We keep hearing the same thing from camping families: the small ones can't sit at a normal table. Camp chairs are too low, and a proper high chair won't go in the van. I'd like us to make a tall folding director's chair with arms, a back and a footrest, for a child at an ordinary 720 to 760 mm table. The seat should be higher than a normal 450 mm chair but no more than 570, with the feet supported 230 to 300 mm below it. Parents will sit in it too, so it has to take 80 kg on the seat and somebody leaning back with about 250 N. People will also step on the footrest, so that needs to hold 80 kg as well.

Open, it can be 570 mm wide at most, so that two fit along one side of a 1.2 m table. Folded, it has to slide into a locker slot 230 mm thick, 550 deep and 1000 high, with nothing to take off and lose. Keep it under 5 kg, because one person carries it along with everything else. It must not fold up under a child: an adult has to release it on purpose, somewhere the child won't easily get at. Once released, it should fold with less than 50 N at the hand. It lives outdoors on grass and paving, gets rained on and gets wiped down.

We're planning on 20,000 a year, priced in the middle of the market: decent, not fancy. We're a normal outdoor furniture maker. We have a sewing room, a wood shop, tube and sheet metal work, welding, presses and paint, and suppliers for castings, mouldings, extrusions, plating, anodising, foam, webbing, cloth and standard hardware.

---

**What the table, the child and the locker fix**

1. **Heights.** I put the seat at 511 mm, 210 to 250 mm below the table top. The footrest's top is at 246 mm, 265 mm below the seat.
2. **Loads.** The cases are 800 N on the seat, 800 N anywhere on the footrest, 400 N on an arm and 250 N on the back. A hard lean carried by the back's band alone could pull each back post inward with an estimated 270 N. That case sizes the back posts; the sitter's weight on the cross frames sizes the other tube.

**Folding sideways and keeping each side whole**

3. **Direction.** A chair that folds front to back usually has pivots in its arms, beside the child's hands. Folding sideways leaves each side rigid: one hoop forms front leg, arm and rear leg.
4. **Crosses.** Two U-shaped frames cross under the seat, and their upper bends are the seat rails. They pivot on the legs at 285 mm. Pivots near the floor, at 30 mm, would lengthen each diagonal from 473 to 635 mm. That adds 0.22 kg and puts tubes behind the child's heels.
5. **Stagger.** The frames are equally wide and lie one tube and a 1.6 mm washer apart, 23.6 mm. The right side therefore stands that much further forward. All six main pivots get the same stack and rivet.
6. **Folded size.** The diagonals end at about 80° to the floor, with the lower pivots 494 × cos 80°, or about 86 mm, apart. Back posts and screws bring this to about 165 mm.

**Tube that survives a hard lean**

7. **Material.** The frame takes 8.8 m of tube. In 22 × 1 mm steel that is 4.6 kg, and 5.9 kg with the rest of the chair. In 22 × 2 mm 6061-T6 aluminium it is 3.0 kg. Thicker back posts add 0.15 kg, and the chair comes to 4.4 kg.
8. **Back posts.** Each is a separate tube with a 3 mm wall, riveted outside the rear leg at 380 and 590 mm. Welding would soften the tempered tube where it works hardest. At the upper rivet, 270 N × 224 mm over a drilled modulus of 445 mm³ gives 136 MPa, against a yield of 240. In the leg, the lower pivot holds against the pull with 270 N × 327 / 202, or 437 N. At the lower rivet, 437 N × 95 mm over 350 mm³ gives 119 MPa. Rivets at 440 and 541 mm and a 2 mm wall would reach 210 MPa in the post and 193 in the leg, too close for repeated leaning.
9. **Cross frames.** If the rear pair carries the whole sitter, 400 N × 217 mm over 577 mm³ gives 150 MPa at the crossing.
10. **Stretchers.** A shallow U joins front and rear legs low down, with two rivets at each end to resist racking.

**Staying open until an adult says otherwise**

11. **Open stop.** The taut seat stops the crosses. If the cloth stretches, the frames' bends land on the front links after 2.4 mm.
12. **Links and lock.** A hoop pinned only at 285 mm would flop sideways, so it needs a second hold at 487 mm. In front this is a steel link. Behind, it is a stay with a knee, pressed 3° past straight onto a lug, so the same piece braces the side and locks the chair. A separate latch would add parts and still leave the hoop to be braced.
13. **Why it holds.** With the stays straight, the seat can rise only by pushing the tops of the back posts out by about 36 mm a side against the taut back.
14. **Why it lets go.** With the knees pushed up, the front links must also shorten as they swing through level. Each has a 12 mm slot for this. A wave washer in each knee keeps it from dropping shut.

**A footrest that stands on the floor and lifts itself**

15. **Posts.** On brackets from the front legs, the bar would overhang the feet by 29 mm at its middle. Then 800 N makes 23 N m, against roughly 9 N m from the chair's weight, and the chair tips. Two posts with their own feet carry the bar instead. The right one stands under the bar, the left one behind it. A load on the left end would still overhang that foot by 14 mm, and 11 N m can tip an empty chair. So a short toe post, riveted 27 mm in front of the left post, sets another foot below the bar's whole depth. If it carries all 800 N, its two rivets, 32 mm apart, are pulled with 800 × 27 / 32, or 675 N: 43 MPa in a hollow tail.
16. **Bar.** It is a 22 mm square 6061-T6 extrusion with a slit along its underside. It turns on an M6 bolt in the left post and rests on the right one, where a 12 mm peg stands in the 13 mm slit. At mid-span, 800 N × 434 / 4 over 580 mm³ gives 150 MPa, against 240. The softer 6063-T6, with 170, would leave a thin margin.
17. **Bolt.** With the full load at the left end, 800 N × 12.6 mm over 21.2 mm³ gives 475 MPa, against 640 for class 8.8. On the bar's front edge the arm is 23.6 mm and the stress 890 MPa, so M6 is too thin; an M8 would see 376.
18. **Lifter.** Left level, the bar would stop the chair folding. A strip from the left cross frame swings it up by about 70°. Its slot keeps a child's resting feet from loading it.

**Making 20,000 a year**

- Hoops, cross frames and stretchers: sawn, CNC-bent soft to one 60 mm radius, aged, drilled in a jig, bright-dipped and anodised. Holes stay on the straights.
- Posts and the lifter's spacer tube: sawn from stock and anodised; the posts are drilled. The back posts' ends are bored to 18 mm, so that one plug fits every tube.
- Footrest: extruded with an even 2 mm wall, sawn, drilled, anodised.
- Links, stays and lifter: stamped from 3 mm DC01 strip, 18 mm wide, tumbled and zinc-plated. The links are joggled, and the outer stays get a bent lug.
- Feet, plugs and caps: moulded in TPU, with barbs on the plugs and caps.
- Seat and back: PU-coated polyester, laser-cut, folded and lockstitched. Arm sleeves are die-cut, and the pads cut from foam profile.
- Bought: 32 semi-tubular 6 mm rivets, two M6 bolts with lock nuts, two tapping screws, nylon washers and spacers, two wave washers.

**Order of assembly**

1. Sew the seat, label and back together. Thread the cross frames through the seat's sleeves while their ends are free, then plug them.
2. Rivet the crossings.
3. Build each side: pad, sleeve, hoop, stretcher, plugs, feet. Build each footrest post with its plug and foot, the left one with the toe post riveted on.
4. Rivet the sides to the crosses and the footrest posts to the sides, then add links and stays.
5. Cap the footrest, bolt it on and fit the lifter.
6. Slide the back posts up into their pockets, rivet them and screw the back on.

**Check against the brief**

- Seat height: met, 511 mm, between 450 and 570. Footrest: met, 265 mm below, between 230 and 300.
- Table: met if a 720 mm table's top and frame are less than 33 mm deep, or a 760 mm one's less than 73 mm; a deeper frame stops the arms at its edge. Which frames they must pass under is still to be asked of the buyer; deeper ones need lower arms. The padded arms reach 687 mm. Hoops 40 mm higher would meet the edge of every 720 mm table.
- 80 kg on the seat and a 250 N lean: the tubes meet it by calculation, at up to 150 MPa of 240. The 270 N pull, single and repeated, the stays' rivets, the seams and tipping backwards are to be tested.
- 80 kg on the footrest: the bar is strong enough by calculation, at 150 MPa of 240; the soft plug that it rests on is to be tested. The bolt misses, at 890 MPa of 640 under a load on the bar's front edge, and must become an M8, with holes, washer, spacer and nut to match. Stability is met at the left end by calculation: the toe post's sole reaches 64 mm forward of the leg's middle and the bar's front face 62 mm, so the load doesn't overhang. At the right end it overhangs by 1 mm forward and, out on the cap, by 10.5 mm sideways; 0.8 and 8.4 N m can't tip the chair, whose weight resists with at least 9 N m. A trial with 80 kg on each end must not tip the chair on soft ground either. Under 80 kg the bar also sags enough to close the lifter's slot; what the lifter and its bolt then carry has to be worked out.
- Open width: met, 512 mm of 570.
- Locker: met, under 200 mm of 230 thick over the footrest's tip, 493 of 550 deep and 904 of 1000 high, with nothing taken off.
- Mass: met, 4.4 kg of 5, without the leaf springs.
- Deliberate release: two knees behind the seat must be pushed up by hand. Whether a child can reach them, and how much force they hold, are to be tested. Locking is missed: the lock does not set itself, and the user must press both knees down. A leaf spring on the cross frame above each knee must press it past straight as the seat comes down. Its shape, fixing and force have to be worked out against the wave washer's friction and the 50 N for folding; trials must show that it does so every time, even with a wet and gritty wave washer.
- Folding force: missed in one case. Lifting the rail alone starts at an estimated 55 N; pushing the knees on up first takes about 20 N. Less friction in the pivots or wave washers must bring the 55 N below 50. To be tested. The springs will shut a knee that isn't held, so folding must start there; with their push, the 20 N has to stay below 50 N.
- Outdoors: the aluminium is anodised, the steel plated and the cloth coated; rain and wear are to be tested.
- Middle price: not costed; parts, tools and labour have to be priced at 20,000 a year.
- Uneven grass: missed. The stretchers clear the floor by only 9 mm, so a bump can rock the chair. On soft ground they also stop the feet from sinking further, so a trial on a lawn must settle their height.

The model below still lacks the leaf springs, the M8 footrest bolt and a settled height for the stretchers. All three hold up its release, because someone could fall.

design.py (build123d, millimetres) builds the pieces and their assembly, and ends with product, the parts list, where each made piece names the folder of its shop programs. Its other words: bodies: what moves as one, the first standing still; joins: how the copies of a body hold; joints: a tree, each at 0 in the pose drawn; stops: copies that meet at the end of a range; loops: pins that close a linkage; order: each copy with the way it comes from, and how far; show: about six seconds of the product at work; set: formed after fitting; along: threaded on before the wire is fixed; slings: cloth or cord fast to two bodies; bends: pressed aside as the other moves; carries: the load of its use; yearly: how many are made in a year; spec: the ratings, loads, sizes and flows of such a product.

FILE: design.py
"""Tall folding director's chair with a self-lifting footrest. Left and right are as seen from the front.

The taut seat is the open stop. The two rear knee stays are the lock: pressed down past straight onto their lugs, they prop
the back posts apart, and the seat can't rise, since that would stretch the back by 36 a side.
To fold it, push both knees up and lift a seat rail. The knees bend, the front links run in their slots, and the hoops stay
untwisted, so the hand works only against weight and friction.
"""
from math import acos, atan2, cos, degrees, hypot, radians, sin

from build123d import *


# Tube, rivets and what lies between them
TUBE_D, BEND_R = 22, 60
TUBE_WALL = 2
TUBE_R = TUBE_D / 2
RIVET_D, HOLE_D, HEAD_D, HEAD_H = 6, 6.2, 10.5, 2.5  # standard semi-tubular rivets
FLAT_HEAD_H, CURL_D, CURL_H, HOLLOW_D, HOLLOW_DEEP = 1.2, 9, 1.5, 4, 3  # the knee's low head; the tail as it is rolled over
WASHER_D, WASHER_BORE, WASHER_T, SPACER_T = 12, 6.4, 1.6, 5  # nylon, for M6
PLAY = 0.2  # a pivot's rivet is set this much longer than its stack
LAYER = TUBE_D + WASHER_T  # from tube to tube; the right side stands this much further forward

# Side frames
SIDE_X, DEPTH, ARM_Z = 217, 412, 668  # the padded arms pass under a 720 table
PIVOT_Z, LINK_Z = 285, 487
STRETCHER_Z, STRETCHER_TOP, STRETCHER_RIVETS = 20, 142, (95, 127)
STRETCHER_SPAN = DEPTH - TUBE_D - LAYER
BACK_POST_Z, BACK_RIVETS, HEIGHT = 360, (380, 590), 903
BACK_POST_WALL = 3
BACK_SCREW_Z, SCREW_D, SCREW_LENGTH, SCREW_HEAD, SCREW_PILOT = 743, 4.2, 9.5, (8, 1.6, 3.5), 3.4  # holds the back on its post
POST_Y = -(TUBE_D + SPACER_T)
LEFT_POST_TOP, RIGHT_POST_RIVET = 250, 199
TOE_Y, TOE_TOP, TOE_RIVETS = 2 * POST_Y, 82, (34, 66)  # ends below the heads of the post rivets, which are set later

# Cross frames; places are measured up a diagonal from the crossing
CROSS_Z, OVERHANG = 403, 15
RAIL_AT, LINK_AT, LIFTER_AT = 226, 96, 59  # links and stays share one pair of pivot axes
CROSS_ANGLE = degrees(atan2(CROSS_Z - PIVOT_Z, SIDE_X))
PIVOT_AT = -hypot(SIDE_X, CROSS_Z - PIVOT_Z)
END_AT = PIVOT_AT - OVERHANG
LEVEL, FOLD_TRAVEL = 24, 102.75  # folded until the links lie level; until the cross frames meet the hoops

# Feet and plugs
FOOT_D, FOOT_TOP_D, FOOT_H, FOOT_EDGE = 26, 24.5, 26, 3
FOOT_SOLE, FOOT_BORE = 3, TUBE_D - 0.5  # grips the 22 mm tube
FOOT_RINGS, FOOT_RING_R = (12, 20), 0.4  # gripping rings in the bore
PLUG_RIM, PLUG_H = 1.5, 3
PLUG_WALL, PLUG_FLOOR, PLUG_FILLET, LEAD_IN, DRAFT = 2.3, 2.5, 1, 0.6, 1
PLUG_TIGHT, BARB, BARB_PITCH, NECK = 0.6, 0.4, 2.5, 1  # soft barbed shanks, oversize by twice what bore and mould stray
PLUG_BARBS, CAP_BARBS = 4, 2  # the shanks end short of the nearest rivets
PLUG_LENGTH, CAP_LENGTH = NECK + PLUG_BARBS * BARB_PITCH, NECK + CAP_BARBS * BARB_PITCH

# Links, knee stays and lifter
STRIP_W = 18
STRIP_T = 3
EYE = STRIP_W / 2
STRIP_Y = TUBE_R + WASHER_T + STRIP_T / 2  # middle of a strip that lies on a washer, from the middle of its tube
SPACED_Y = TUBE_R + SPACER_T + STRIP_T / 2  # the same on a spacer
JOGGLE_AT, JOGGLE_ANGLE, JOGGLE_R = 10, 15, 4  # a link steps from its spacer on the leg to its washer on the diagonal
LINK_SLOT = 12  # behind the diagonal: a link shortens by this much as it swings through level, so that the back isn't stretched
KINK = 3  # a locked knee lies on its lug, this far past straight
WAVE_T, KNEE_GAP = 0.5, 0.8  # a wave washer between the halves keeps a knee from dropping shut while the chair opens
INNER_STRIP_Y = STRIP_Y + STRIP_T + KNEE_GAP  # the inner half lies in front of the outer one, on a spacer
LUG_AT, LUG_W, NOTCH = 16, 5, (14, 23)  # the outer half's lug lies in a notch of the inner half; from the knee
LUG_R, LUG_REACH, NOTCH_R = 2, 5.5, 1.5
LIFTER_SLOT = (-2, 4)

# Footrest
BAR, BAR_Z, BAR_LEFT, BAR_RIGHT, LIFT_X = 22, 235, -227, 235, -55
BAR_CORNER, GROOVES, GROOVE_PITCH, GROOVE_R, GROOVE_DEEP = 1.5, 5, 3.5, 3, 0.3
BAR_WALL, BAR_INNER_CORNER, SLIT, LIP_R = 2, 1, 13, 0.8  # a slit runs along the underside
CAP_T = 2.5
PEG_D, PEG_NECK, PEG_H, PEG_TIP = 12, 5, 18, 1  # stands in the slit, higher than the lifter's slot lets a toe raise the bar
BAR_Y = POST_Y - LAYER
RIGHT_POST_TOP = BAR_Z - BAR / 2 - PLUG_H
BUSH_D, BUSH_WALL, BUSH_LENGTH = 10, 1.8, TUBE_R + SPACER_T - BAR_Y - BAR / 2
BOLT_D, BOLT_HEAD, BOLT_THREAD = 6, (12, 2, 4.6), 24  # pan head: across, rim, height; the shank is plain where the bar turns and bends it
NUT_FLATS, NUT_HEX_H, NUT_COLLAR_D, NUT_H = 10, 5.2, 9.4, 7

# Cloth: PU-coated polyester, which doesn't fray. Edges without a hem are overlocked; stitches aren't drawn
CLOTH_T = 1
LABEL_T, SEAM_GAP, LAP, FOLD_R = 0.5, 0.1, 8, 5
SEAM_LAP, HEM, HEM_R = 20, 12, 1.5  # sleeves and pockets are shut by two rows of stitches on this lap
SLEEVE_R, SLEEVE_ANGLE = 12, 16
SEAT_DEPTH, BAND_Z, SCREW_HOLE_D = 316, 726, 5.5
FLAP_R, FLAP_FROM = 2.5, 4
WAIST = [(0, 192, 0), (8, 176, 18), (105, 149, 300), (198, 141, 45), (211, 180, 0)]  # down the back: distance, half width, radius
ARM_LENGTH, ARM_Y, ARM_R, ARM_DROP = 290, 192, 18.5, 23.5  # a wrap that lies on its pad and hangs loose below it
ARM_ANGLE, ARM_FOLD_R, ARM_LAP = 12, 11, 10  # its flanks lean in to a flat lap, where it is sewn shut
ARM_FLAP, ARM_TILT = 4, 20  # the outer edge runs on past the lap, and hangs lowest
PAD_D, PAD_LENGTH, PAD_BORE = 2 * ARM_R, 264, TUBE_D - 1  # 1 larger than its sleeve and 1 smaller than its tube
LABEL_W, LABEL_DROP, LABEL_Y = 200, 25, 194  # wide and short, to stay clear of the arm when folded


def on_diagonal(distance):
    """The place (x, z) on the left cross frame that lies this far up from the crossing."""
    return Vector(0, CROSS_Z) + Vector(-distance, 0).rotate(Axis.Z, -CROSS_ANGLE)


def opposite(place):
    return Vector(-place.X, place.Y)


# Pivots (x, z) of the left half, and the strips between them
LOW_PIN, CROSS_PIN, LEG_PIN = Vector(-SIDE_X, PIVOT_Z), Vector(0, CROSS_Z), Vector(-SIDE_X, LINK_Z)
LINK_PIN, LIFTER_PIN = on_diagonal(LINK_AT), on_diagonal(LIFTER_AT)
BAR_PIN, LIFT_PIN = Vector(-SIDE_X, BAR_Z), Vector(LIFT_X, BAR_Z)
LINK_LENGTH, LIFTER_LENGTH = (LINK_PIN - LEG_PIN).length, (LIFT_PIN - LIFTER_PIN).length
STAY_HALF = LINK_LENGTH / 2 / cos(radians(KINK / 2))
KNEE_TRAVEL = KINK + 2 * degrees(acos((LINK_LENGTH - LINK_SLOT) / 2 / STAY_HALF))
TOWARD_LEG = (LEG_PIN - LINK_PIN) / LINK_LENGTH
KNEE_PIN = LEG_PIN - TOWARD_LEG.rotate(Axis.Z, -KINK / 2) * STAY_HALF


def strip(start, end, upper_edge=()):
    """Corners (x, y, radius) of a strip with round ends; those on its upper edge are listed from the end back to the start."""
    return [(start - EYE, EYE, EYE), (start - EYE, -EYE, EYE), (end + EYE, -EYE, EYE), (end + EYE, EYE, EYE), *upper_edge]


# Outlines of the strips
LUG_X, LUG_Y = STAY_HALF + LUG_AT, EYE - LUG_W
NOTCH_Y = LUG_Y - (LUG_AT + LUG_R + STRIP_T) * sin(radians(KINK))
LINK = strip(0, LINK_LENGTH)
LIFTER = strip(LIFTER_SLOT[0], LIFTER_LENGTH)
INNER_STAY = strip(0, STAY_HALF, [(NOTCH[1], EYE, NOTCH_R), (NOTCH[1], NOTCH_Y, NOTCH_R), (NOTCH[0], NOTCH_Y, NOTCH_R), (NOTCH[0], EYE, NOTCH_R)])
OUTER_STAY = [*strip(0, STAY_HALF)[:3], (LUG_X - LUG_R, LUG_Y, NOTCH_R)]  # up to its lug
JOGGLE_SLOPE = (SPACED_Y - STRIP_Y - 2 * JOGGLE_R * (1 - cos(radians(JOGGLE_ANGLE)))) / sin(radians(JOGGLE_ANGLE))
LINK_FOLDS = [(EYE + JOGGLE_AT, JOGGLE_ANGLE, JOGGLE_R), (JOGGLE_SLOPE, -JOGGLE_ANGLE, JOGGLE_R), (LINK_LENGTH, 0, 0)]

# Holes by their places; for a U, those of the front leg or diagonal, then those of the rear one
LEG_HOLES = (*STRETCHER_RIVETS, PIVOT_Z, LINK_Z)
LEFT_POST_HOLES, RIGHT_POST_HOLES = (*STRETCHER_RIVETS, BAR_Z), (*STRETCHER_RIVETS, RIGHT_POST_RIVET)
LEFT_HOOP_HOLES, RIGHT_HOOP_HOLES = ((*LEG_HOLES, BAR_Z), LEG_HOLES), ((*LEG_HOLES, RIGHT_POST_RIVET), LEG_HOLES)
LEFT_CROSS_HOLES = ((PIVOT_AT, 0, LIFTER_AT, LINK_AT), (PIVOT_AT, 0, LINK_AT))
RIGHT_CROSS_HOLES = ((PIVOT_AT, 0, LINK_AT), (PIVOT_AT, 0, LINK_AT))
BAR_HOLES = (BAR_PIN.X, LIFT_PIN.X)
PLY = CLOTH_T + SEAM_GAP


def loop(radius, angle, fold_r, lap):
    """Cloth round a tube: two slopes that meet in a seam. Gives a slope's length, the seam's distance from the middle, and the folds."""
    s, c = sin(radians(angle)), cos(radians(angle))
    slope = (radius * c - PLY / 2 - fold_r * (1 - c)) / s
    return slope, (fold_r + radius) * s + slope * c, [(slope, -180 - 2 * angle, radius), (slope, angle, fold_r), (lap, 0, 0)]


def flank(drop):
    """One side of an arm's wrap, down to a flat this far below the tube's middle. Gives its straight length and where the flat begins."""
    s, c = sin(radians(ARM_ANGLE)), cos(radians(ARM_ANGLE))
    run = (drop - ARM_FOLD_R - (ARM_R - ARM_FOLD_R) * s) / c
    return run, (ARM_R - ARM_FOLD_R) * c - run * s


# Sleeves of the seat, pockets of the back, wraps of the arms
LOOP_R = SLEEVE_R + CLOTH_T / 2
SLOPE, SEAM, LOOP = loop(LOOP_R, SLEEVE_ANGLE, FOLD_R, SEAM_LAP)
(INNER_FLANK, INNER_FLAT), (OUTER_FLANK, OUTER_FLAT) = flank(ARM_DROP - PLY), flank(ARM_DROP)
SEAT_LOOP = on_diagonal(RAIL_AT - (SLEEVE_R - TUBE_R))  # taut; as it stretches, the bends sink 2.4 onto the links
SEAT_SEAM, SEAT_Z, SEAT_Y = -SEAT_LOOP.X - SEAM, SEAT_LOOP.Y + PLY / 2, (DEPTH - LAYER) / 2
SKEW = degrees(atan2(LAYER / 2, SIDE_X + LAYER))  # of the back and the seat's edges, since the sides are staggered
BAND_SEAM = hypot(LAYER / 2, SIDE_X + LAYER) - (SLEEVE_R - TUBE_R) - SEAM
BAND_H = HEIGHT - BAND_Z - (FLAP_R - CLOTH_T / 2)
FLAP = [(FLAP_FROM, 0, 0), (SLOPE + 13, 0, 9), (SLOPE + 13, 33, 13), (FLAP_FROM, 3, 0)]  # along the slope, across, radius
BACK_DROP = BAND_Z - (SEAT_Z - PLY) - FOLD_R
BACK_REACH = (DEPTH - SEAT_DEPTH) / 2 * cos(radians(SKEW)) + PLY / 2 - FOLD_R
BACK_LEAN, BACK_LENGTH = degrees(atan2(BACK_REACH, BACK_DROP)), hypot(BACK_REACH, BACK_DROP)
SEAT_HEM, BAND_HEM = SEAT_SEAM - SEAM_LAP - LAP, BAND_SEAM - SEAM_LAP - LAP  # half widths between the laps

# Folds of the cloth: a straight run, then an angle, at this radius of the cloth's middle
SEAT_FOLDS = [(SEAT_SEAM, SLEEVE_ANGLE, FOLD_R), *LOOP]
BAND_FOLDS = [(BAND_SEAM, SLEEVE_ANGLE, FOLD_R), *LOOP]
BACK_FOLDS = [(LAP, BACK_LEAN, FOLD_R), (BACK_LENGTH, 90 - BACK_LEAN, FOLD_R), (SEAM_LAP, 0, 0)]
ARM_FOLDS = [(ARM_FLAP + ARM_LAP / 2 + OUTER_FLAT, 90 - ARM_ANGLE, ARM_FOLD_R), (OUTER_FLANK, 180 + 2 * ARM_ANGLE, ARM_R),
             (INNER_FLANK, 90 - ARM_ANGLE, ARM_FOLD_R), (ARM_LAP / 2 + INNER_FLAT, 0, 0)]
HEM_FOLDS = [(LAP, -180, HEM_R), (HEM, 0, 0)]
LABEL_FOLDS = [(LAP, -90, FOLD_R), (LABEL_DROP, 0, 0)]

# Rivets: stock length, grip as set, height of the head. The tail is rolled to a stop, so a pivot's rivet doesn't swell or clamp
RIVETS = {
    "Post rivet": (75, 3 * TUBE_D + SPACER_T, HEAD_H),
    "Top rivet": (53, 2 * TUBE_D + SPACER_T, HEAD_H),
    "Tube rivet": (50, TUBE_D + LAYER, HEAD_H),
    "Pivot rivet": (50, TUBE_D + LAYER + PLAY, HEAD_H),
    "Inner stay rivet": (34, TUBE_R + INNER_STRIP_Y + STRIP_T / 2, HEAD_H),
    "Strip rivet": (34, TUBE_D + SPACER_T + STRIP_T + PLAY, HEAD_H),
    "Link rivet": (30, LAYER + STRIP_T + PLAY, HEAD_H),
    "Knee rivet": (10, 2 * STRIP_T + KNEE_GAP, FLAT_HEAD_H),
}
BOLTS = {"Footrest bolt": 85, "Lifter bolt": 90}  # both are pivots, left loose: full thread runs right through the lock nuts
ALONG_X, ALONG_Y = (0, 90, 0), (90, 0, 0)


def drills(holes, rotation, y=0):
    """What the drill takes out of an upright tube."""
    return [Pos(0, y, z) * Cylinder(HOLE_D / 2, 2 * TUBE_D, rotation=rotation, mode=Mode.PRIVATE) for z in holes]


def with_wall_hole(tube, z, d):
    """A hole in the +y wall only."""
    with BuildPart() as drilled:
        add(tube)
        with Locations((0, TUBE_R, z)):
            Cylinder(d / 2, TUBE_D, rotation=ALONG_Y, mode=Mode.SUBTRACT)
    return drilled.part


def u_tube(width, ends, bow, holes, side_holes=()):
    """A U in the YZ plane with legs at y = 0 and y = width, from z = ends to z = bow."""
    with BuildPart() as tube:
        with BuildLine(Plane.YZ):
            FilletPolyline((0, ends), (0, bow), (width, bow), (width, ends), radius=BEND_R)
        with BuildSketch(Plane.XY.offset(ends)):
            Circle(TUBE_R)
            Circle(TUBE_R - TUBE_WALL, mode=Mode.SUBTRACT)
        sweep()
        add(drills(holes[0], ALONG_Y) + drills(holes[1], ALONG_Y, width) + drills(side_holes, ALONG_X, width), mode=Mode.SUBTRACT)
    return tube.part


def post(bottom, top, holes, wall=TUBE_WALL):
    with BuildPart() as tube:
        add(Pos(0, 0, bottom) * ring(TUBE_D, TUBE_D - 2 * wall, top - bottom))
        add(drills(holes, ALONG_Y), mode=Mode.SUBTRACT)
    return tube.part


def ring(outside, bore, length):
    with BuildPart() as part:
        with BuildSketch():
            Circle(outside / 2)
            Circle(bore / 2, mode=Mode.SUBTRACT)
        extrude(amount=length)
    return part.part


def rounded(corners):
    """A face from corners (x, y, radius)."""
    with BuildSketch() as face:
        Polygon(*[(x, y) for x, y, _ in corners], align=None)
        for x, y, radius in corners:
            if radius:
                fillet(face.vertices().sort_by_distance((x, y, 0))[0], radius)
    return face.sketch


def folded(folds, width, thickness=CLOTH_T):
    """Cloth or strip that runs along +x from the origin, folds toward +z at a positive angle, and lies evenly about y = 0."""
    with BuildPart() as cloth:
        with BuildLine(Plane.XZ):
            here, heading = Vector(0, 0, 0), Vector(1, 0, 0)
            for run, angle, radius in folds:
                last = Line(here, here + heading * run)
                if angle:
                    last = JernArc(last @ 1, heading, radius, angle)
                here, heading = last @ 1, last % 1
        with BuildSketch(Plane.YZ):
            Rectangle(width, thickness)
        sweep()
    return cloth.part


def make_left_hoop():
    return u_tube(DEPTH, FOOT_SOLE, ARM_Z, LEFT_HOOP_HOLES, BACK_RIVETS)


def make_right_hoop():
    return u_tube(DEPTH, FOOT_SOLE, ARM_Z, RIGHT_HOOP_HOLES, BACK_RIVETS)


def make_left_cross_frame():
    return u_tube(DEPTH, END_AT, RAIL_AT, LEFT_CROSS_HOLES)


def make_right_cross_frame():
    return u_tube(DEPTH, END_AT, RAIL_AT, RIGHT_CROSS_HOLES)


def make_stretcher():
    return u_tube(STRETCHER_SPAN, STRETCHER_TOP, STRETCHER_Z, (STRETCHER_RIVETS, STRETCHER_RIVETS))


def make_back_post():
    """Its wall is thicker than the other tubes', so both ends are bored to fit the same plug."""
    top = HEIGHT - PLUG_H
    with BuildPart() as tube:
        add(post(BACK_POST_Z, top, BACK_RIVETS, BACK_POST_WALL))
        with Locations((0, 0, BACK_POST_Z), (0, 0, top)):
            Cylinder(TUBE_R - TUBE_WALL, 2 * (PLUG_LENGTH + 1), mode=Mode.SUBTRACT)
    return with_wall_hole(tube.part, BACK_SCREW_Z, SCREW_PILOT)


def make_left_post():
    return post(FOOT_SOLE, LEFT_POST_TOP, (*LEFT_POST_HOLES, *TOE_RIVETS))


def make_toe_post():
    """Sets a foot below the footrest's left end, so that a load there can't tip the chair."""
    return post(FOOT_SOLE, TOE_TOP, TOE_RIVETS)


def make_right_post():
    return post(FOOT_SOLE, RIGHT_POST_TOP, RIGHT_POST_HOLES)


def bar_section():
    outer, inner = BAR / 2, BAR / 2 - BAR_WALL
    half = [(inner, inner, BAR_INNER_CORNER), (inner, -inner, BAR_INNER_CORNER), (SLIT / 2, -inner, LIP_R), (SLIT / 2, -outer, LIP_R),
            (outer, -outer, BAR_CORNER), (outer, outer, BAR_CORNER)]
    with BuildSketch() as section:
        add(rounded([*half, *[(-x, y, radius) for x, y, radius in reversed(half)]]))
        with GridLocations(BAR + 2 * (GROOVE_R - GROOVE_DEEP), GROOVE_PITCH, 2, GROOVES):
            Circle(GROOVE_R, mode=Mode.SUBTRACT)
    return section.sketch


def make_footrest():
    with BuildPart() as bar:
        with BuildSketch(Plane.YZ.offset(BAR_LEFT)):
            add(bar_section())
        extrude(amount=BAR_RIGHT - BAR_LEFT)
        with Locations(*[(x, 0, 0) for x in BAR_HOLES]):
            Cylinder(HOLE_D / 2, 2 * BAR, rotation=ALONG_Y, mode=Mode.SUBTRACT)
    return bar.part


def make_lifter_bush():
    return ring(BUSH_D, BUSH_D - 2 * BUSH_WALL, BUSH_LENGTH)


def stamping(outline, holes, *openings):
    """A flat strip that lies evenly about z = 0."""
    with BuildPart() as flat:
        with BuildSketch():
            add(rounded(outline))
            with Locations(*[(x, 0) for x in holes]):
                Circle(HOLE_D / 2, mode=Mode.SUBTRACT)
            for opening in openings:
                add(opening, mode=Mode.SUBTRACT)
        extrude(amount=STRIP_T / 2, both=True)
    return flat.part


def make_lifter():
    return stamping(LIFTER, [LIFTER_LENGTH], SlotCenterPoint((sum(LIFTER_SLOT) / 2, 0), (LIFTER_SLOT[1], 0), HOLE_D))


def make_link():
    """From the leg to the diagonal; one piece for both sides."""
    with BuildPart() as link:
        add(Pos(-EYE, 0) * folded(LINK_FOLDS, 2 * STRIP_W, STRIP_T))
        with BuildSketch():
            add(rounded(LINK))
            Circle(HOLE_D / 2, mode=Mode.SUBTRACT)
            SlotCenterPoint((LINK_LENGTH - LINK_SLOT / 2, 0), (LINK_LENGTH, 0), HOLE_D, mode=Mode.SUBTRACT)
        extrude(amount=STRIP_W, both=True, mode=Mode.INTERSECT)
    return link.part


def make_inner_stay():
    """From the knee to the diagonal."""
    return stamping(INNER_STAY, [0, STAY_HALF])


def make_outer_stay():
    """From the leg to the knee; the end of its tail is bent forward as the lug."""
    with BuildPart() as stay:
        add(stamping([*OUTER_STAY, (LUG_X, LUG_Y, 0), (LUG_X, EYE, 0)], [0, STAY_HALF]))
        with BuildSketch(Plane.XZ.offset(-EYE)):
            with Locations((LUG_X, STRIP_T / 2 + LUG_R)):
                Circle(LUG_R + STRIP_T)
                Circle(LUG_R, mode=Mode.SUBTRACT)
                Rectangle(EYE, EYE, align=(Align.MIN, Align.MAX), mode=Mode.INTERSECT)
            with Locations((LUG_X + LUG_R, STRIP_T / 2 + LUG_R)):
                Rectangle(STRIP_T, LUG_REACH - LUG_R, align=Align.MIN)
        extrude(amount=LUG_W)
    return stay.part


def make_right_outer_stay():
    return mirror(make_outer_stay(), about=Plane.XY)

def make_foot():
    with BuildPart() as foot:
        with BuildSketch(Plane.XZ):
            with BuildLine():
                Polyline((FOOT_D / 2, FOOT_EDGE), (FOOT_TOP_D / 2, FOOT_H), (FOOT_BORE / 2 + LEAD_IN, FOOT_H),
                         (FOOT_BORE / 2, FOOT_H - 3 * LEAD_IN), (FOOT_BORE / 2, FOOT_SOLE), (0, FOOT_SOLE), (0, 0), (FOOT_D / 2 - FOOT_EDGE, 0))
                CenterArc((FOOT_D / 2 - FOOT_EDGE, FOOT_EDGE), FOOT_EDGE, -90, 90)
            make_face()
            with Locations(*[(FOOT_BORE / 2, z) for z in FOOT_RINGS]):
                Circle(FOOT_RING_R)
        revolve()
    return foot.part


def make_plug():
    """The head lies on the tube's end at z = 0."""
    root = TUBE_R - TUBE_WALL + PLUG_TIGHT / 2
    barbs = [(r, -NECK - n * BARB_PITCH) for n in range(PLUG_BARBS) for r in (root, root + BARB)]
    with BuildPart() as plug:
        with BuildSketch(Plane.XZ):
            with BuildLine():
                Polyline((TUBE_R, PLUG_RIM), (TUBE_R, 0), (root, 0), *barbs, (root - LEAD_IN, -PLUG_LENGTH),
                         (0, -PLUG_LENGTH), (0, PLUG_H))
                TangentArc((0, PLUG_H), (TUBE_R, PLUG_RIM), tangent=(1, 0))
            make_face()
        revolve()
        with BuildSketch(Plane.XY.offset(-PLUG_LENGTH)):
            Circle(root - PLUG_WALL)
        extrude(amount=PLUG_LENGTH + PLUG_H - PLUG_FLOOR, taper=DRAFT, mode=Mode.SUBTRACT)
        fillet(plug.edges(Select.LAST).group_by(Axis.Z)[-1], PLUG_FILLET)
    return plug.part

def make_rest_plug():
    """The right post's plug: flat for the footrest to lie on, with a pointed peg that finds its slit."""
    r, top = PEG_D / 2, PLUG_H + PEG_H
    with BuildPart() as plug:
        add(make_plug())
        with BuildSketch(Plane.XZ):
            add(rounded([(0, PLUG_RIM, 0), (TUBE_R, PLUG_RIM, 0), (TUBE_R, PLUG_H, 0), (r, PLUG_H, 0), (r - 0.1, PLUG_H + PEG_NECK, PEG_D),
                         (PEG_TIP, top, PEG_TIP), (0, top, 0)]))
        revolve()
        with BuildSketch(Plane.XZ):
            add(rounded([(0, 0, 0), (r - PLUG_WALL, 0, 0), (r - PLUG_WALL - 0.2, PLUG_H + PEG_NECK, PEG_D), (PEG_TIP, top - r, 0), (0, top - r, 0)]))
        revolve(mode=Mode.SUBTRACT)
    return plug.part


def make_footrest_cap():
    wide = BAR - 2 * BAR_WALL + PLUG_TIGHT
    shank = Plane((0, 0, 0), x_dir=(1, 0, 0), z_dir=(0, 0, -1))
    with BuildPart() as cap:
        with BuildSketch():
            RectangleRounded(BAR, BAR, BAR_CORNER)
        extrude(amount=CAP_T, taper=DRAFT)
        with BuildSketch(shank):
            RectangleRounded(wide, wide, BAR_CORNER)
        extrude(amount=NECK)
        with BuildSketch(*[shank.offset(NECK + n * BARB_PITCH) for n in range(CAP_BARBS)]):
            RectangleRounded(wide + 2 * BARB, wide + 2 * BARB, BAR_CORNER + BARB)
        extrude(amount=BARB_PITCH, taper=degrees(atan2(BARB, BARB_PITCH)))
        chamfer(cap.edges().group_by(Axis.Z)[0], LEAD_IN)
        with BuildSketch(shank.offset(CAP_LENGTH)):
            RectangleRounded(wide - 2 * PLUG_WALL, wide - 2 * PLUG_WALL, BAR_CORNER)
        extrude(amount=-CAP_LENGTH, taper=DRAFT, mode=Mode.SUBTRACT)
        fillet(cap.edges(Select.LAST).group_by(Axis.Z)[-1], PLUG_FILLET)
    return cap.part


def hem(edge, half_width):
    """Turned under along the edge that lies this far toward -y."""
    return Pos(0, LAP - edge) * Rot(0, 0, -90) * folded(HEM_FOLDS, 2 * half_width)


def make_seat():
    square = SEAT_DEPTH * cos(radians(SKEW))
    with BuildPart() as seat:
        add(folded(SEAT_FOLDS, DEPTH))
        mirror(about=Plane.YZ)
        Box(4 * SIDE_X, square, 4 * SLEEVE_R, rotation=(0, 0, -SKEW), mode=Mode.INTERSECT)
        add(Rot(0, 0, -SKEW) * Pos(SEAT_DEPTH / 2 * sin(radians(SKEW)), 0) * hem(square / 2, SEAT_HEM))
    return seat.part


def back_band():
    """Its upper edge lies toward -y. A flap is sewn over the top of each pocket; a screw goes through its outer side."""
    slope = Pos(BAND_SEAM, -BAND_H / 2, FOLD_R) * Rot(0, -SLEEVE_ANGLE, 0) * Pos(0, 0, -FOLD_R)
    with BuildPart() as band:
        add(folded(BAND_FOLDS, BAND_H))
        with BuildSketch(Plane(slope * Pos(FLAP_FROM, 0, -FLAP_R) * Rot(0, 90, 0))):
            Circle(FLAP_R + CLOTH_T / 2)
            Circle(FLAP_R - CLOTH_T / 2, mode=Mode.SUBTRACT)
            Rectangle(LAP, LAP, align=Align.MAX, mode=Mode.INTERSECT)
        extrude(amount=SLOPE - FLAP_FROM)
        with BuildSketch(Plane(slope * Pos(0, -FLAP_R, -FLAP_R) * Rot(-90, 0, 0))):
            add(rounded(FLAP))
        extrude(amount=CLOTH_T / 2, both=True)
        with Locations((BAND_SEAM + SEAM + LOOP_R, BAND_Z + BAND_H / 2 - BACK_SCREW_Z, -PLY / 2)):
            Cylinder(SCREW_HOLE_D / 2, LAP, rotation=ALONG_X, mode=Mode.SUBTRACT)
        mirror(about=Plane.YZ)
        add(hem(BAND_H / 2, BAND_HEM))
    return band.part


def back_panel():
    """The waisted panel runs down along +x from the band to its lap under the seat."""
    slant = Pos(LAP, 0, FOLD_R) * Rot(0, -BACK_LEAN, 0) * Pos(0, 0, -FOLD_R)
    top, flare = WAIST[0][1], WAIST[-1][1]
    with BuildPart() as panel:
        add(folded(BACK_FOLDS, 2 * top))
        with BuildSketch(Plane(slant)):
            add(rounded([*WAIST, (2 * BACK_LENGTH, flare, 0), (2 * BACK_LENGTH, 2 * top, 0), (0, 2 * top, 0)]))
            mirror(about=Plane.XZ)
        extrude(amount=2 * LAP, both=True, mode=Mode.SUBTRACT)
        with BuildSketch(Plane.XY.offset(BACK_REACH + FOLD_R)):
            with Locations((BACK_DROP, 0)), GridLocations(0, 2 * SEAT_HEM + top, 1, 2):
                Rectangle(top, top)
        extrude(amount=2 * SEAM_LAP, mode=Mode.SUBTRACT)
    return panel.part


def make_back():
    with BuildPart() as back:
        add(back_band())
        add(Plane((0, BAND_H / 2 - LAP, 0), x_dir=(0, 1, 0), z_dir=(0, 0, -1)) * back_panel())
    return back.part


def make_arm_sleeve():
    """From the edge of its flap round the outer side, the top and the inner side, back to the lap."""
    return folded(ARM_FOLDS, ARM_LENGTH)


def make_arm_pad():
    return ring(PAD_D, PAD_BORE, PAD_LENGTH)


def make_label():
    return folded(LABEL_FOLDS, LABEL_W, LABEL_T)


def make_rivet(grip, head):
    rim, shank, hollow = HEAD_D / 2, RIVET_D / 2, HOLLOW_D / 2
    with BuildPart() as rivet:
        with BuildSketch(Plane.XZ):
            with BuildLine():
                TangentArc((0, head), (rim, 0), tangent=(1, 0))
                Polyline((rim, 0), (shank, 0), (shank, -grip), (CURL_D / 2, -grip))
                ThreePointArc((CURL_D / 2, -grip), ((CURL_D + HOLLOW_D) / 4, -grip - CURL_H), (hollow, -grip))
                Polyline((hollow, -grip), (hollow, HOLLOW_DEEP - grip), (0, HOLLOW_DEEP - grip), (0, head))
            make_face()
        revolve()
    return rivet.part


def make_pan_screw(d, length, head):
    across, rim, high = head
    with BuildPart() as screw:
        with BuildSketch(Plane.XZ):
            with BuildLine():
                TangentArc((0, high), (across / 2, rim), tangent=(1, 0))
                Polyline((across / 2, rim), (across / 2, 0), (d / 2, 0), (d / 2, -length), (0, -length), (0, high))
            make_face()
        revolve()
        with BuildSketch(Plane.XY.offset(high)):
            Rectangle(d, d / 4)
            Rectangle(d / 4, d)
        extrude(amount=-d / 2, mode=Mode.SUBTRACT)
    return screw.part


def make_nut():
    with BuildPart() as nut:
        with BuildSketch():
            RegularPolygon(NUT_FLATS / 2, 6, major_radius=False)
        extrude(amount=NUT_HEX_H)
        Cylinder(NUT_COLLAR_D / 2, NUT_H, align=(Align.CENTER, Align.CENTER, Align.MIN))
        Hole(BOLT_D / 2)
    return nut.part


def point(pin, y):
    return [pin.X, y, pin.Y]


def forward(pin, y):
    """On a pivot at depth y, with the piece's z toward the front."""
    return Pos(*point(pin, y)) * FRONT


def rearward(pin, y):
    return Pos(*point(pin, y)) * REAR


def between(pin, other, y):
    """A strip from one pivot toward another, with its middle on the plane y and its upper edge up."""
    return Plane(point(pin, y), x_dir=point(other - pin, 0), z_dir=(0, pin.X - other.X, 0)).location


def both(pin, y):
    """A place of the left half and its partner on the right."""
    return [(pin, y), (opposite(pin), y - LAYER)]


FRONT, REAR, OVER = Rot(90, 0, 0), Rot(-90, 0, 0), Rot(180, 0, 0)
LEFT, RIGHT = Pos(-SIDE_X, 0, 0), Pos(SIDE_X, -LAYER, 0)
SIDES = (LEFT, RIGHT)
CROSSES = (Pos(0, 0, CROSS_Z) * Rot(0, CROSS_ANGLE - 90, 0), Pos(0, -LAYER, CROSS_Z) * Rot(0, 90 - CROSS_ANGLE, 0))
BACK_POSTS = (LEFT * Pos(-LAYER, DEPTH) * Rot(0, 0, 90), RIGHT * Pos(LAYER, DEPTH) * Rot(0, 0, -90))
ARMS = (LEFT * Pos(0, ARM_Y, ARM_Z) * Rot(0, 0, 180), RIGHT * Pos(0, ARM_Y, ARM_Z))
BACK = Pos(0, DEPTH - LAYER / 2) * Rot(0, 0, -SKEW)
OUTER_Y, INNER_Y = DEPTH - STRIP_Y, DEPTH - INNER_STRIP_Y  # the left stay's halves; the right stay is its mirror image
PIVOTS = [(pin, y) for pin in (LOW_PIN, opposite(LOW_PIN), CROSS_PIN) for y in (0, DEPTH)]

if __name__ == "__main__":
    plug, foot, cap, stretcher, back_post = make_plug(), make_foot(), make_footrest_cap(), make_stretcher(), make_back_post()
    link, inner_stay, arm_pad, arm_sleeve, nut = make_link(), make_inner_stay(), make_arm_pad(), make_arm_sleeve(), make_nut()
    washer, spacer, wave_washer = [ring(WASHER_D, WASHER_BORE, length) for length in (WASHER_T, SPACER_T, WAVE_T)]
    rivet = {name: make_rivet(grip, head) for name, (_, grip, head) in RIVETS.items()}
    bolt = {name: make_pan_screw(BOLT_D, length, BOLT_HEAD) for name, length in BOLTS.items()}
    back_screw = make_pan_screw(SCREW_D, SCREW_LENGTH, SCREW_HEAD)
    assembly = Compound(children=[
        LEFT * make_left_hoop(),  # Left hoop-1
        RIGHT * make_right_hoop(),  # Right hoop-1
        CROSSES[0] * make_left_cross_frame(),  # Left cross frame-1
        CROSSES[1] * make_right_cross_frame(),  # Right cross frame-1
        *[side * Pos(0, TUBE_D) * stretcher for side in SIDES],  # Stretcher
        *[place * back_post for place in BACK_POSTS],  # Back post
        LEFT * Pos(0, POST_Y) * make_left_post(),  # Left post-1
        LEFT * Pos(0, TOE_Y) * make_toe_post(),  # Toe post-1
        RIGHT * Pos(0, POST_Y) * make_right_post(),  # Right post-1
        Pos(0, BAR_Y, BAR_Z) * make_footrest(),  # Footrest-1
        Pos(BAR_LEFT, BAR_Y, BAR_Z) * Rot(0, 0, -90) * FRONT * cap,  # Footrest cap-1
        Pos(BAR_RIGHT, BAR_Y, BAR_Z) * Rot(0, 0, 90) * FRONT * cap,  # Footrest cap-2
        rearward(LIFT_PIN, BAR_Y + BAR / 2) * make_lifter_bush(),  # Lifter bush-1
        between(LIFTER_PIN, LIFT_PIN, SPACED_Y) * make_lifter(),  # Lifter-1
        between(LEG_PIN, LINK_PIN, SPACED_Y) * link,  # Link-1
        between(opposite(LEG_PIN), opposite(LINK_PIN), SPACED_Y - LAYER) * OVER * link,  # Link-2
        between(LEG_PIN, KNEE_PIN, OUTER_Y) * make_outer_stay(),  # Outer stay-1
        between(opposite(LEG_PIN), opposite(KNEE_PIN), OUTER_Y - LAYER) * make_right_outer_stay(),  # Right outer stay-1
        between(KNEE_PIN, LINK_PIN, INNER_Y) * inner_stay,  # Inner stay-1
        between(opposite(KNEE_PIN), opposite(LINK_PIN), INNER_Y - LAYER) * inner_stay,  # Inner stay-2
        *[side * Pos(0, y) * foot for side in SIDES for y in (0, DEPTH, POST_Y)],  # Foot
        LEFT * Pos(0, TOE_Y) * foot,  # Foot-7
        *[side * Pos(0, TUBE_D + y, STRETCHER_TOP) * plug for side in SIDES for y in (0, STRETCHER_SPAN)],  # Plug
        *[place * end * plug for place in BACK_POSTS for end in (Pos(0, 0, HEIGHT - PLUG_H), Pos(0, 0, BACK_POST_Z) * OVER)],  # Plug
        *[cross * Pos(0, y, END_AT) * OVER * plug for cross in CROSSES for y in (0, DEPTH)],  # Plug
        LEFT * Pos(0, POST_Y, LEFT_POST_TOP) * plug,  # Plug-13
        LEFT * Pos(0, TOE_Y, TOE_TOP) * plug,  # Plug-14
        RIGHT * Pos(0, POST_Y, RIGHT_POST_TOP) * make_rest_plug(),  # Rest plug-1
        Pos(0, SEAT_Y, SEAT_Z) * make_seat(),  # Seat-1
        BACK * Pos(0, PLY / 2, BAND_Z + BAND_H / 2) * REAR * make_back(),  # Back-1
        Pos(SEAT_SEAM, LABEL_Y, SEAT_Z - 1.5 * PLY - LABEL_T / 2) * Rot(0, 0, 180) * make_label(),  # Label-1
        *[arm * Pos(0, PAD_LENGTH / 2) * FRONT * arm_pad for arm in ARMS],  # Arm pad
        *[arm * Rot(0, -ARM_TILT, 0) * Pos(-ARM_FLAP - ARM_LAP / 2, 0, -ARM_DROP) * arm_sleeve for arm in ARMS],  # Arm sleeve
        *[side * Pos(0, POST_Y - TUBE_R, z) * FRONT * rivet["Post rivet"] for side in SIDES for z in STRETCHER_RIVETS],  # Post rivet
        *[side * Pos(0, DEPTH - LAYER - TUBE_R, z) * FRONT * rivet["Tube rivet"] for side in SIDES for z in STRETCHER_RIVETS],  # Tube rivet
        *[place * Pos(0, TUBE_R, z) * REAR * rivet["Tube rivet"] for place in BACK_POSTS for z in BACK_RIVETS],  # Tube rivet
        RIGHT * Pos(0, POST_Y - TUBE_R, RIGHT_POST_RIVET) * FRONT * rivet["Top rivet"],  # Top rivet-1
        *[LEFT * Pos(0, TOE_Y - TUBE_R, z) * FRONT * rivet["Top rivet"] for z in TOE_RIVETS],  # Top rivet
        *[forward(pin, y - LAYER - TUBE_R) * rivet["Pivot rivet"] for pin, y in PIVOTS],  # Pivot rivet
        *[forward(pin, y - TUBE_R) * rivet["Link rivet"] for pin, y in both(LINK_PIN, 0)],  # Link rivet
        *[forward(pin, y - TUBE_R) * rivet["Strip rivet"] for pin, y in [*both(LEG_PIN, 0), (LIFTER_PIN, 0)]],  # Strip rivet
        *[forward(pin, y - STRIP_T / 2 - PLAY) * rivet["Link rivet"] for pin, y in both(LEG_PIN, OUTER_Y)],  # Link rivet
        *[rearward(pin, y + TUBE_R) * rivet["Inner stay rivet"] for pin, y in both(LINK_PIN, DEPTH)],  # Inner stay rivet
        *[rearward(pin, y + STRIP_T / 2) * rivet["Knee rivet"] for pin, y in both(KNEE_PIN, OUTER_Y)],  # Knee rivet
        forward(BAR_PIN, BAR_Y - BAR / 2 - PLAY) * bolt["Footrest bolt"],  # Footrest bolt-1
        forward(LIFT_PIN, BAR_Y - BAR / 2) * bolt["Lifter bolt"],  # Lifter bolt-1
        rearward(BAR_PIN, TUBE_R) * nut,  # Nut-1
        rearward(LIFT_PIN, SPACED_Y + STRIP_T / 2 + PLAY) * nut,  # Nut-2
        *[place * Pos(0, TUBE_R + CLOTH_T, BACK_SCREW_Z) * REAR * back_screw for place in BACK_POSTS],  # Back screw
        *[forward(pin, y - TUBE_R) * washer for pin, y in PIVOTS],  # Washer
        *[rearward(pin, y + TUBE_R) * washer for pin, y in both(LINK_PIN, 0)],  # Washer
        *[side * Pos(0, DEPTH - TUBE_R, z) * FRONT * washer for side in SIDES for z in STRETCHER_RIVETS],  # Washer
        *[place * Pos(0, -TUBE_R, z) * FRONT * washer for place in BACK_POSTS for z in BACK_RIVETS],  # Washer
        forward(BAR_PIN, POST_Y - TUBE_R) * washer,  # Washer-17
        *[forward(pin, y - TUBE_R) * washer for pin, y in both(LEG_PIN, DEPTH)],  # Washer
        *[forward(pin, y - STRIP_T / 2) * wave_washer for pin, y in both(KNEE_PIN, OUTER_Y)],  # Wave washer
        *[LEFT * Pos(0, -TUBE_R, z) * FRONT * spacer for z in LEFT_POST_HOLES],  # Spacer
        *[RIGHT * Pos(0, -TUBE_R, z) * FRONT * spacer for z in RIGHT_POST_HOLES],  # Spacer
        *[rearward(pin, y + TUBE_R) * spacer for pin, y in [*both(LEG_PIN, 0), (LIFTER_PIN, 0)]],  # Spacer
        *[forward(pin, y - TUBE_R) * spacer for pin, y in both(LINK_PIN, DEPTH)],  # Spacer
        *[LEFT * Pos(0, POST_Y - TUBE_R, z) * FRONT * spacer for z in TOE_RIVETS],  # Spacer
    ])


def copies(name, *numbers):
    return [f"{name}-{n}" for n in numbers]


def made(material, finish, *names):
    return {name: {"folder": name.lower().replace(" ", "_"), "material": material, "finish": finish} for name in names}


def put(names, way, travel=40):
    return {"put": names, "from": way, "travel": travel}


def hinge(name, on, moves, at, axis=(0, -1, 0), **more):
    return {"name": name, "type": "hinge", "on": on, "moves": moves, "at": at, "axis": axis, **more}


def knees(angle):
    return {"left knee": angle, "right knee": angle}


UP, DOWN, FORE, AFT, TO_LEFT, TO_RIGHT = [0, 0, 1], [0, 0, -1], [0, -1, 0], [0, 1, 0], [-1, 0, 0], [1, 0, 0]
DOWN_LEFT_CROSS = point(on_diagonal(-1) - CROSS_PIN, 0)
DOWN_RIGHT_CROSS = point(opposite(on_diagonal(-1) - CROSS_PIN), 0)
SITTER, FEET, LEAN = 800, 250, 250  # newtons: the rated 80 kg, which the step bears too; a child climbing in; a back
UNLOCKED = 2 * KINK  # a knee is pushed up through straight by this much; from there the taut back bends it as the seat rises
FOLDING = [(0, UNLOCKED, 0.5), (2, 21, 0.2), (8, 39, 0.3), (LEVEL, KNEE_TRAVEL, 0.4)]  # fold, knees, seconds
STAYS = (("left", 1, "Outer stay-1"), ("right", 2, "Right outer stay-1"))

POSTS = (  # the toe post's rivets are set before the left post joins its side, which would cover their tails
    [{"put": ["Left post-1"]}, put(copies("Spacer", 12, 13), FORE), put(["Toe post-1"], FORE), put(copies("Top rivet", 2, 3), FORE, 60),
     put(copies("Plug", 13, 14), UP, 15), put(copies("Foot", 3, 7), DOWN)],
    [{"put": ["Right post-1"]}, put(["Rest plug-1"], UP, 15), put(["Foot-6"], DOWN)])

product = {
    "name": "Tall folding director's chair",
    "yearly": 20000,
    "pieces": {
        **made("aluminium 6061-T6", "polished aluminium", "Left hoop", "Right hoop", "Left cross frame", "Right cross frame",
               "Stretcher", "Back post", "Left post", "Right post", "Toe post", "Lifter bush"),  # bright-dipped and anodised
        **made("aluminium 6061-T6", "aluminium", "Footrest"),
        **made("steel DC01", "zinc steel", "Link", "Lifter", "Outer stay", "Right outer stay", "Inner stay"),
        **made("TPU", "#a9a5a5 plastic", "Foot", "Plug", "Rest plug", "Footrest cap"),
        **made("fabric", "#34323a fabric", "Seat", "Back", "Arm sleeve"),
        **made("fabric", "#c8c6cc fabric", "Label"),
        **made("foam", "black foam", "Arm pad"),
        **{name: {"bought": f"semi-tubular rivet {RIVET_D}x{length}, set to {grip:g}", "material": "cold-heading steel C10C",
                  "finish": "zinc steel", "set": True} for name, (length, grip, _) in RIVETS.items()},
        **{name: {"bought": f"cross-recess pan head bolt M{BOLT_D}x{length}, class 8.8", "material": "bolt steel 23MnB4", "finish": "zinc steel",
                  "threads": [{"male": True, "d": BOLT_D, "pitch": 1, "from": [0, 0, BOLT_THREAD - length], "to": [0, 0, -length]}]}
           for name, length in BOLTS.items()},
        "Nut": {"bought": f"ISO10511 M{BOLT_D}", "finish": "zinc steel"},
        "Back screw": {"bought": f"TAPPING {SCREW_D}x{SCREW_LENGTH}", "finish": "zinc steel"},
        "Washer": {"bought": "NYLON M6"},
        "Wave washer": {"bought": "DIN137 M6", "finish": "zinc steel"},
        "Spacer": {"bought": f"nylon spacer M6, {WASHER_D} x {SPACER_T}", "material": "PA6", "finish": "grey plastic"},
    },
    "bodies": {
        "left side": ["Left hoop-1"],
        "right side": ["Right hoop-1", "Stretcher-2", "Back post-2", "Right post-1", "Rest plug-1", "Arm pad-2", "Arm sleeve-2",
                       "Top rivet-1", "Back screw-2", "Strip rivet-2", "Link rivet-4", *copies("Foot", 4, 5, 6),
                       *copies("Plug", 3, 4, 7, 8), *copies("Post rivet", 3, 4), *copies("Tube rivet", 3, 4, 7, 8),
                       *copies("Pivot rivet", 3, 4), *copies("Washer", 3, 4, 11, 12, 15, 16, 19), *copies("Spacer", 4, 5, 6, 8)],
        "left cross": ["Left cross frame-1", "Link rivet-1", "Inner stay rivet-1", "Strip rivet-3", "Washer-7", *copies("Plug", 9, 10),
                       *copies("Spacer", 9, 10)],
        "right cross": ["Right cross frame-1", "Link rivet-2", "Inner stay rivet-2", *copies("Pivot rivet", 5, 6),
                        *copies("Washer", 5, 6, 8), *copies("Plug", 11, 12), "Spacer-11",
                        "Seat-1", "Back-1", "Label-1"],  # the cloth hangs between both rails and both back posts
        **{f"{side} link": [f"Link-{n}"] for side, n, _ in STAYS},
        **{f"{side} outer stay": [stay, f"Knee rivet-{n}", f"Wave washer-{n}"] for side, n, stay in STAYS},
        **{f"{side} inner stay": [f"Inner stay-{n}"] for side, n, _ in STAYS},
        "footrest": ["Footrest-1", "Lifter bush-1", "Lifter bolt-1", "Nut-2", *copies("Footrest cap", 1, 2)],
        "lifter": ["Lifter-1"],
    },

    "joins": [
        *[[f"Foot-{n}", tube, "press"] for n, tube in enumerate(
            ["Left hoop-1", "Left hoop-1", "Left post-1", "Right hoop-1", "Right hoop-1", "Right post-1", "Toe post-1"], 1)],
        *[[f"Plug-{n}", tube, "press"] for n, tube in enumerate(
            [*copies("Stretcher", 1, 1, 2, 2), *copies("Back post", 1, 1, 2, 2), *copies("Left cross frame", 1, 1),
             *copies("Right cross frame", 1, 1), "Left post-1", "Toe post-1"], 1)],
        ["Rest plug-1", "Right post-1", "press"],
        *[[cap, "Footrest-1", "press"] for cap in copies("Footrest cap", 1, 2)],
        ["Arm pad-1", "Left hoop-1", "press"], ["Arm pad-2", "Right hoop-1", "press"],
        ["Arm sleeve-1", "Arm pad-1", "press"], ["Arm sleeve-2", "Arm pad-2", "press"],
        ["Back-1", "Seat-1", "sew"], ["Label-1", "Seat-1", "sew"],  # hems, sleeves and pockets are each sewn to their own cloth
    ],
    "joints": [
        hinge("left pivot", "left side", "right cross", point(LOW_PIN, -LAYER / 2)),
        hinge("fold", "right cross", "left cross", point(CROSS_PIN, -LAYER / 2), AFT, range=[0, FOLD_TRAVEL], after=knees(UNLOCKED),
              lifted=True),
        hinge("right pivot", "left cross", "right side", point(opposite(LOW_PIN), -LAYER / 2)),
        *[hinge(f"{side} link", f"{side} side", f"{side} link", point(*both(LEG_PIN, SPACED_Y)[n - 1])) for side, n, _ in STAYS],
        *[hinge(f"{side} stay", f"{side} side", f"{side} outer stay", point(*both(LEG_PIN, OUTER_Y)[n - 1])) for side, n, _ in STAYS],
        # With the seat down a knee only goes through straight and meets the cross frame; the rest of its travel comes as the seat rises
        *[hinge(f"{side} knee", f"{side} outer stay", f"{side} inner stay", point(*both(KNEE_PIN, INNER_Y)[n - 1]), (AFT, FORE)[n - 1],
                range=[0, KNEE_TRAVEL], after={"fold": LEVEL, f"{other} knee": UNLOCKED}, holds_by=[f"Wave washer-{n}", f"Inner stay-{n}"])
          for side, n, other in (("left", 1, "right"), ("right", 2, "left"))],
        hinge("footrest", "left side", "footrest", point(BAR_PIN, BAR_Y)),
        # The rivet runs to the upper end of the lifter's slot before it lifts the bar off its post
        hinge("lifter", "left cross", "lifter", point(LIFTER_PIN, SPACED_Y)),
    ],
    "loops": [
        *[{"between": [f"{side} link", f"{side} cross"], "at": point(*both(LINK_PIN, STRIP_Y)[n - 1]), "axis": AFT,
           "type": "slot", "along": point((TOWARD_LEG, opposite(TOWARD_LEG))[n - 1], 0)} for side, n, _ in STAYS],
        *[{"between": [f"{side} inner stay", f"{side} cross"], "at": point(*both(LINK_PIN, INNER_Y)[n - 1]), "axis": AFT} for side, n, _ in STAYS],
        {"between": ["lifter", "footrest"], "at": point(LIFT_PIN, SPACED_Y), "axis": AFT},
    ],
    "stops": [
        *[{"joint": f"{side} knee", "at": 0, "between": [stay, f"Inner stay-{n}"]} for side, n, stay in STAYS],
        {"joint": "fold", "at": FOLD_TRAVEL, "between": ["Left cross frame-1", "Left hoop-1"]},
    ],
    "slings": [["Seat-1", "left cross", "right cross"], ["Back-1", "left side", "right side"]],
    "bends": [["Back-1", "Left cross frame-1"]],  # the back's panel goes slack and rises with the seat that it is sewn to
    "order": [
        {"put": ["Seat-1"]},
        put(["Label-1"], DOWN),
        put(["Back-1"], AFT),
        {"put": ["Left cross frame-1"], "along": "Seat-1"},
        {"put": ["Right cross frame-1"], "along": "Seat-1"},
        put(copies("Plug", 9, 10), DOWN_LEFT_CROSS),
        put(copies("Plug", 11, 12), DOWN_RIGHT_CROSS),
        put(copies("Washer", 5, 6), DOWN),
        put(copies("Pivot rivet", 5, 6), FORE, 60),
        *[step for (side, n, _), way in zip(STAYS, (TO_LEFT, TO_RIGHT)) for step in (
            {"group": f"{side} side", "steps": [
                {"put": [f"Arm pad-{n}"]},
                put([f"Arm sleeve-{n}"], FORE, ARM_LENGTH),
                {"put": [f"{side.title()} hoop-1"], "along": f"Arm pad-{n}"},
                put([f"Stretcher-{n}"], way),
                put(copies("Washer", 7 + 2 * n, 8 + 2 * n), way),
                put(copies("Tube rivet", 2 * n - 1, 2 * n), FORE, 60),
                put(copies("Plug", 2 * n - 1, 2 * n), UP, 15),
                put(copies("Foot", 3 * n - 2, 3 * n - 1), DOWN)]},
            put([f"@{side} side"], way, 80),
            put(copies("Washer", 2 * n - 1, 2 * n), way),
            put(copies("Pivot rivet", 2 * n - 1, 2 * n), FORE, 60),
            {"group": f"{side} post", "steps": POSTS[n - 1]},
            put(copies("Spacer", 3 * n - 2, 3 * n - 1, 3 * n), FORE),
            put([f"@{side} post"], FORE),
            put(copies("Post rivet", 2 * n - 1, 2 * n) + ([] if side == "left" else ["Top rivet-1"]), FORE, 80))],
        put([*copies("Washer", 7, 8), *copies("Spacer", 7, 8)], DOWN),
        put(copies("Link", 1, 2), DOWN, 60),
        put([*copies("Link rivet", 1, 2), *copies("Strip rivet", 1, 2)], FORE),
        *[step for side, n, stay in STAYS for step in (
            {"group": f"{side} stay", "steps": [
                {"put": [stay]}, put([f"Wave washer-{n}"], FORE, 10), put([f"Inner stay-{n}"], FORE, 10), put([f"Knee rivet-{n}"], AFT, 15)]},
            put([f"Washer-{17 + n}", f"Spacer-{9 + n}"], FORE, 10),
            put([f"@{side} stay"], DOWN, 60),
            put([f"Link rivet-{2 + n}"], FORE),
            put([f"Inner stay rivet-{n}"], AFT))],
        put(["Washer-17"], FORE),
        {"group": "footrest", "steps": [{"put": ["Footrest-1"]}, put(["Footrest cap-1"], TO_LEFT), put(["Footrest cap-2"], TO_RIGHT)]},
        put(["@footrest"], UP, 20),
        put(["Footrest bolt-1"], FORE, 90),
        put(["Spacer-9", "Lifter bush-1"], AFT),
        put(["Lifter-1"], AFT),
        put(["Strip rivet-3", "Lifter bolt-1"], FORE, 100),
        put(copies("Nut", 1, 2), AFT, 15),
        *[step for n, way in ((1, TO_LEFT), (2, TO_RIGHT)) for step in (
            {"group": f"back post {n}", "steps": [
                {"put": [f"Back post-{n}"]}, put([f"Plug-{3 + 2 * n}"], UP), put([f"Plug-{4 + 2 * n}"], DOWN)]},
            put([f"@back post {n}"], DOWN, 200),
            put(copies("Washer", 11 + 2 * n, 12 + 2 * n), AFT),
            put([*copies("Tube rivet", 3 + 2 * n, 4 + 2 * n), f"Back screw-{n}"], way, 60))],
    ],
    "show": [{"move": {"fold": fold, **knees(knee)}, "seconds": seconds, "steady": True}
             for fold, knee, seconds in [*FOLDING, (FOLD_TRAVEL - 2, UNLOCKED, 1.6), (LEVEL, KNEE_TRAVEL, 1.6), *reversed(FOLDING[:-1]), (0, 0, 0.5)]],
    "carries": [{"on": ["Seat-1"], "newtons": SITTER}, {"on": ["Footrest-1"], "newtons": FEET}],
    "spec": {"size": [510, 490, 905], "loads": [
        {"on": "Seat-1", "newtons": SITTER, "way": DOWN},
        {"on": "Footrest-1", "newtons": SITTER, "way": DOWN},
        {"on": "Arm sleeve-1", "newtons": SITTER / 2, "way": DOWN},
        {"on": "Back-1", "newtons": LEAN, "way": AFT}]},
}
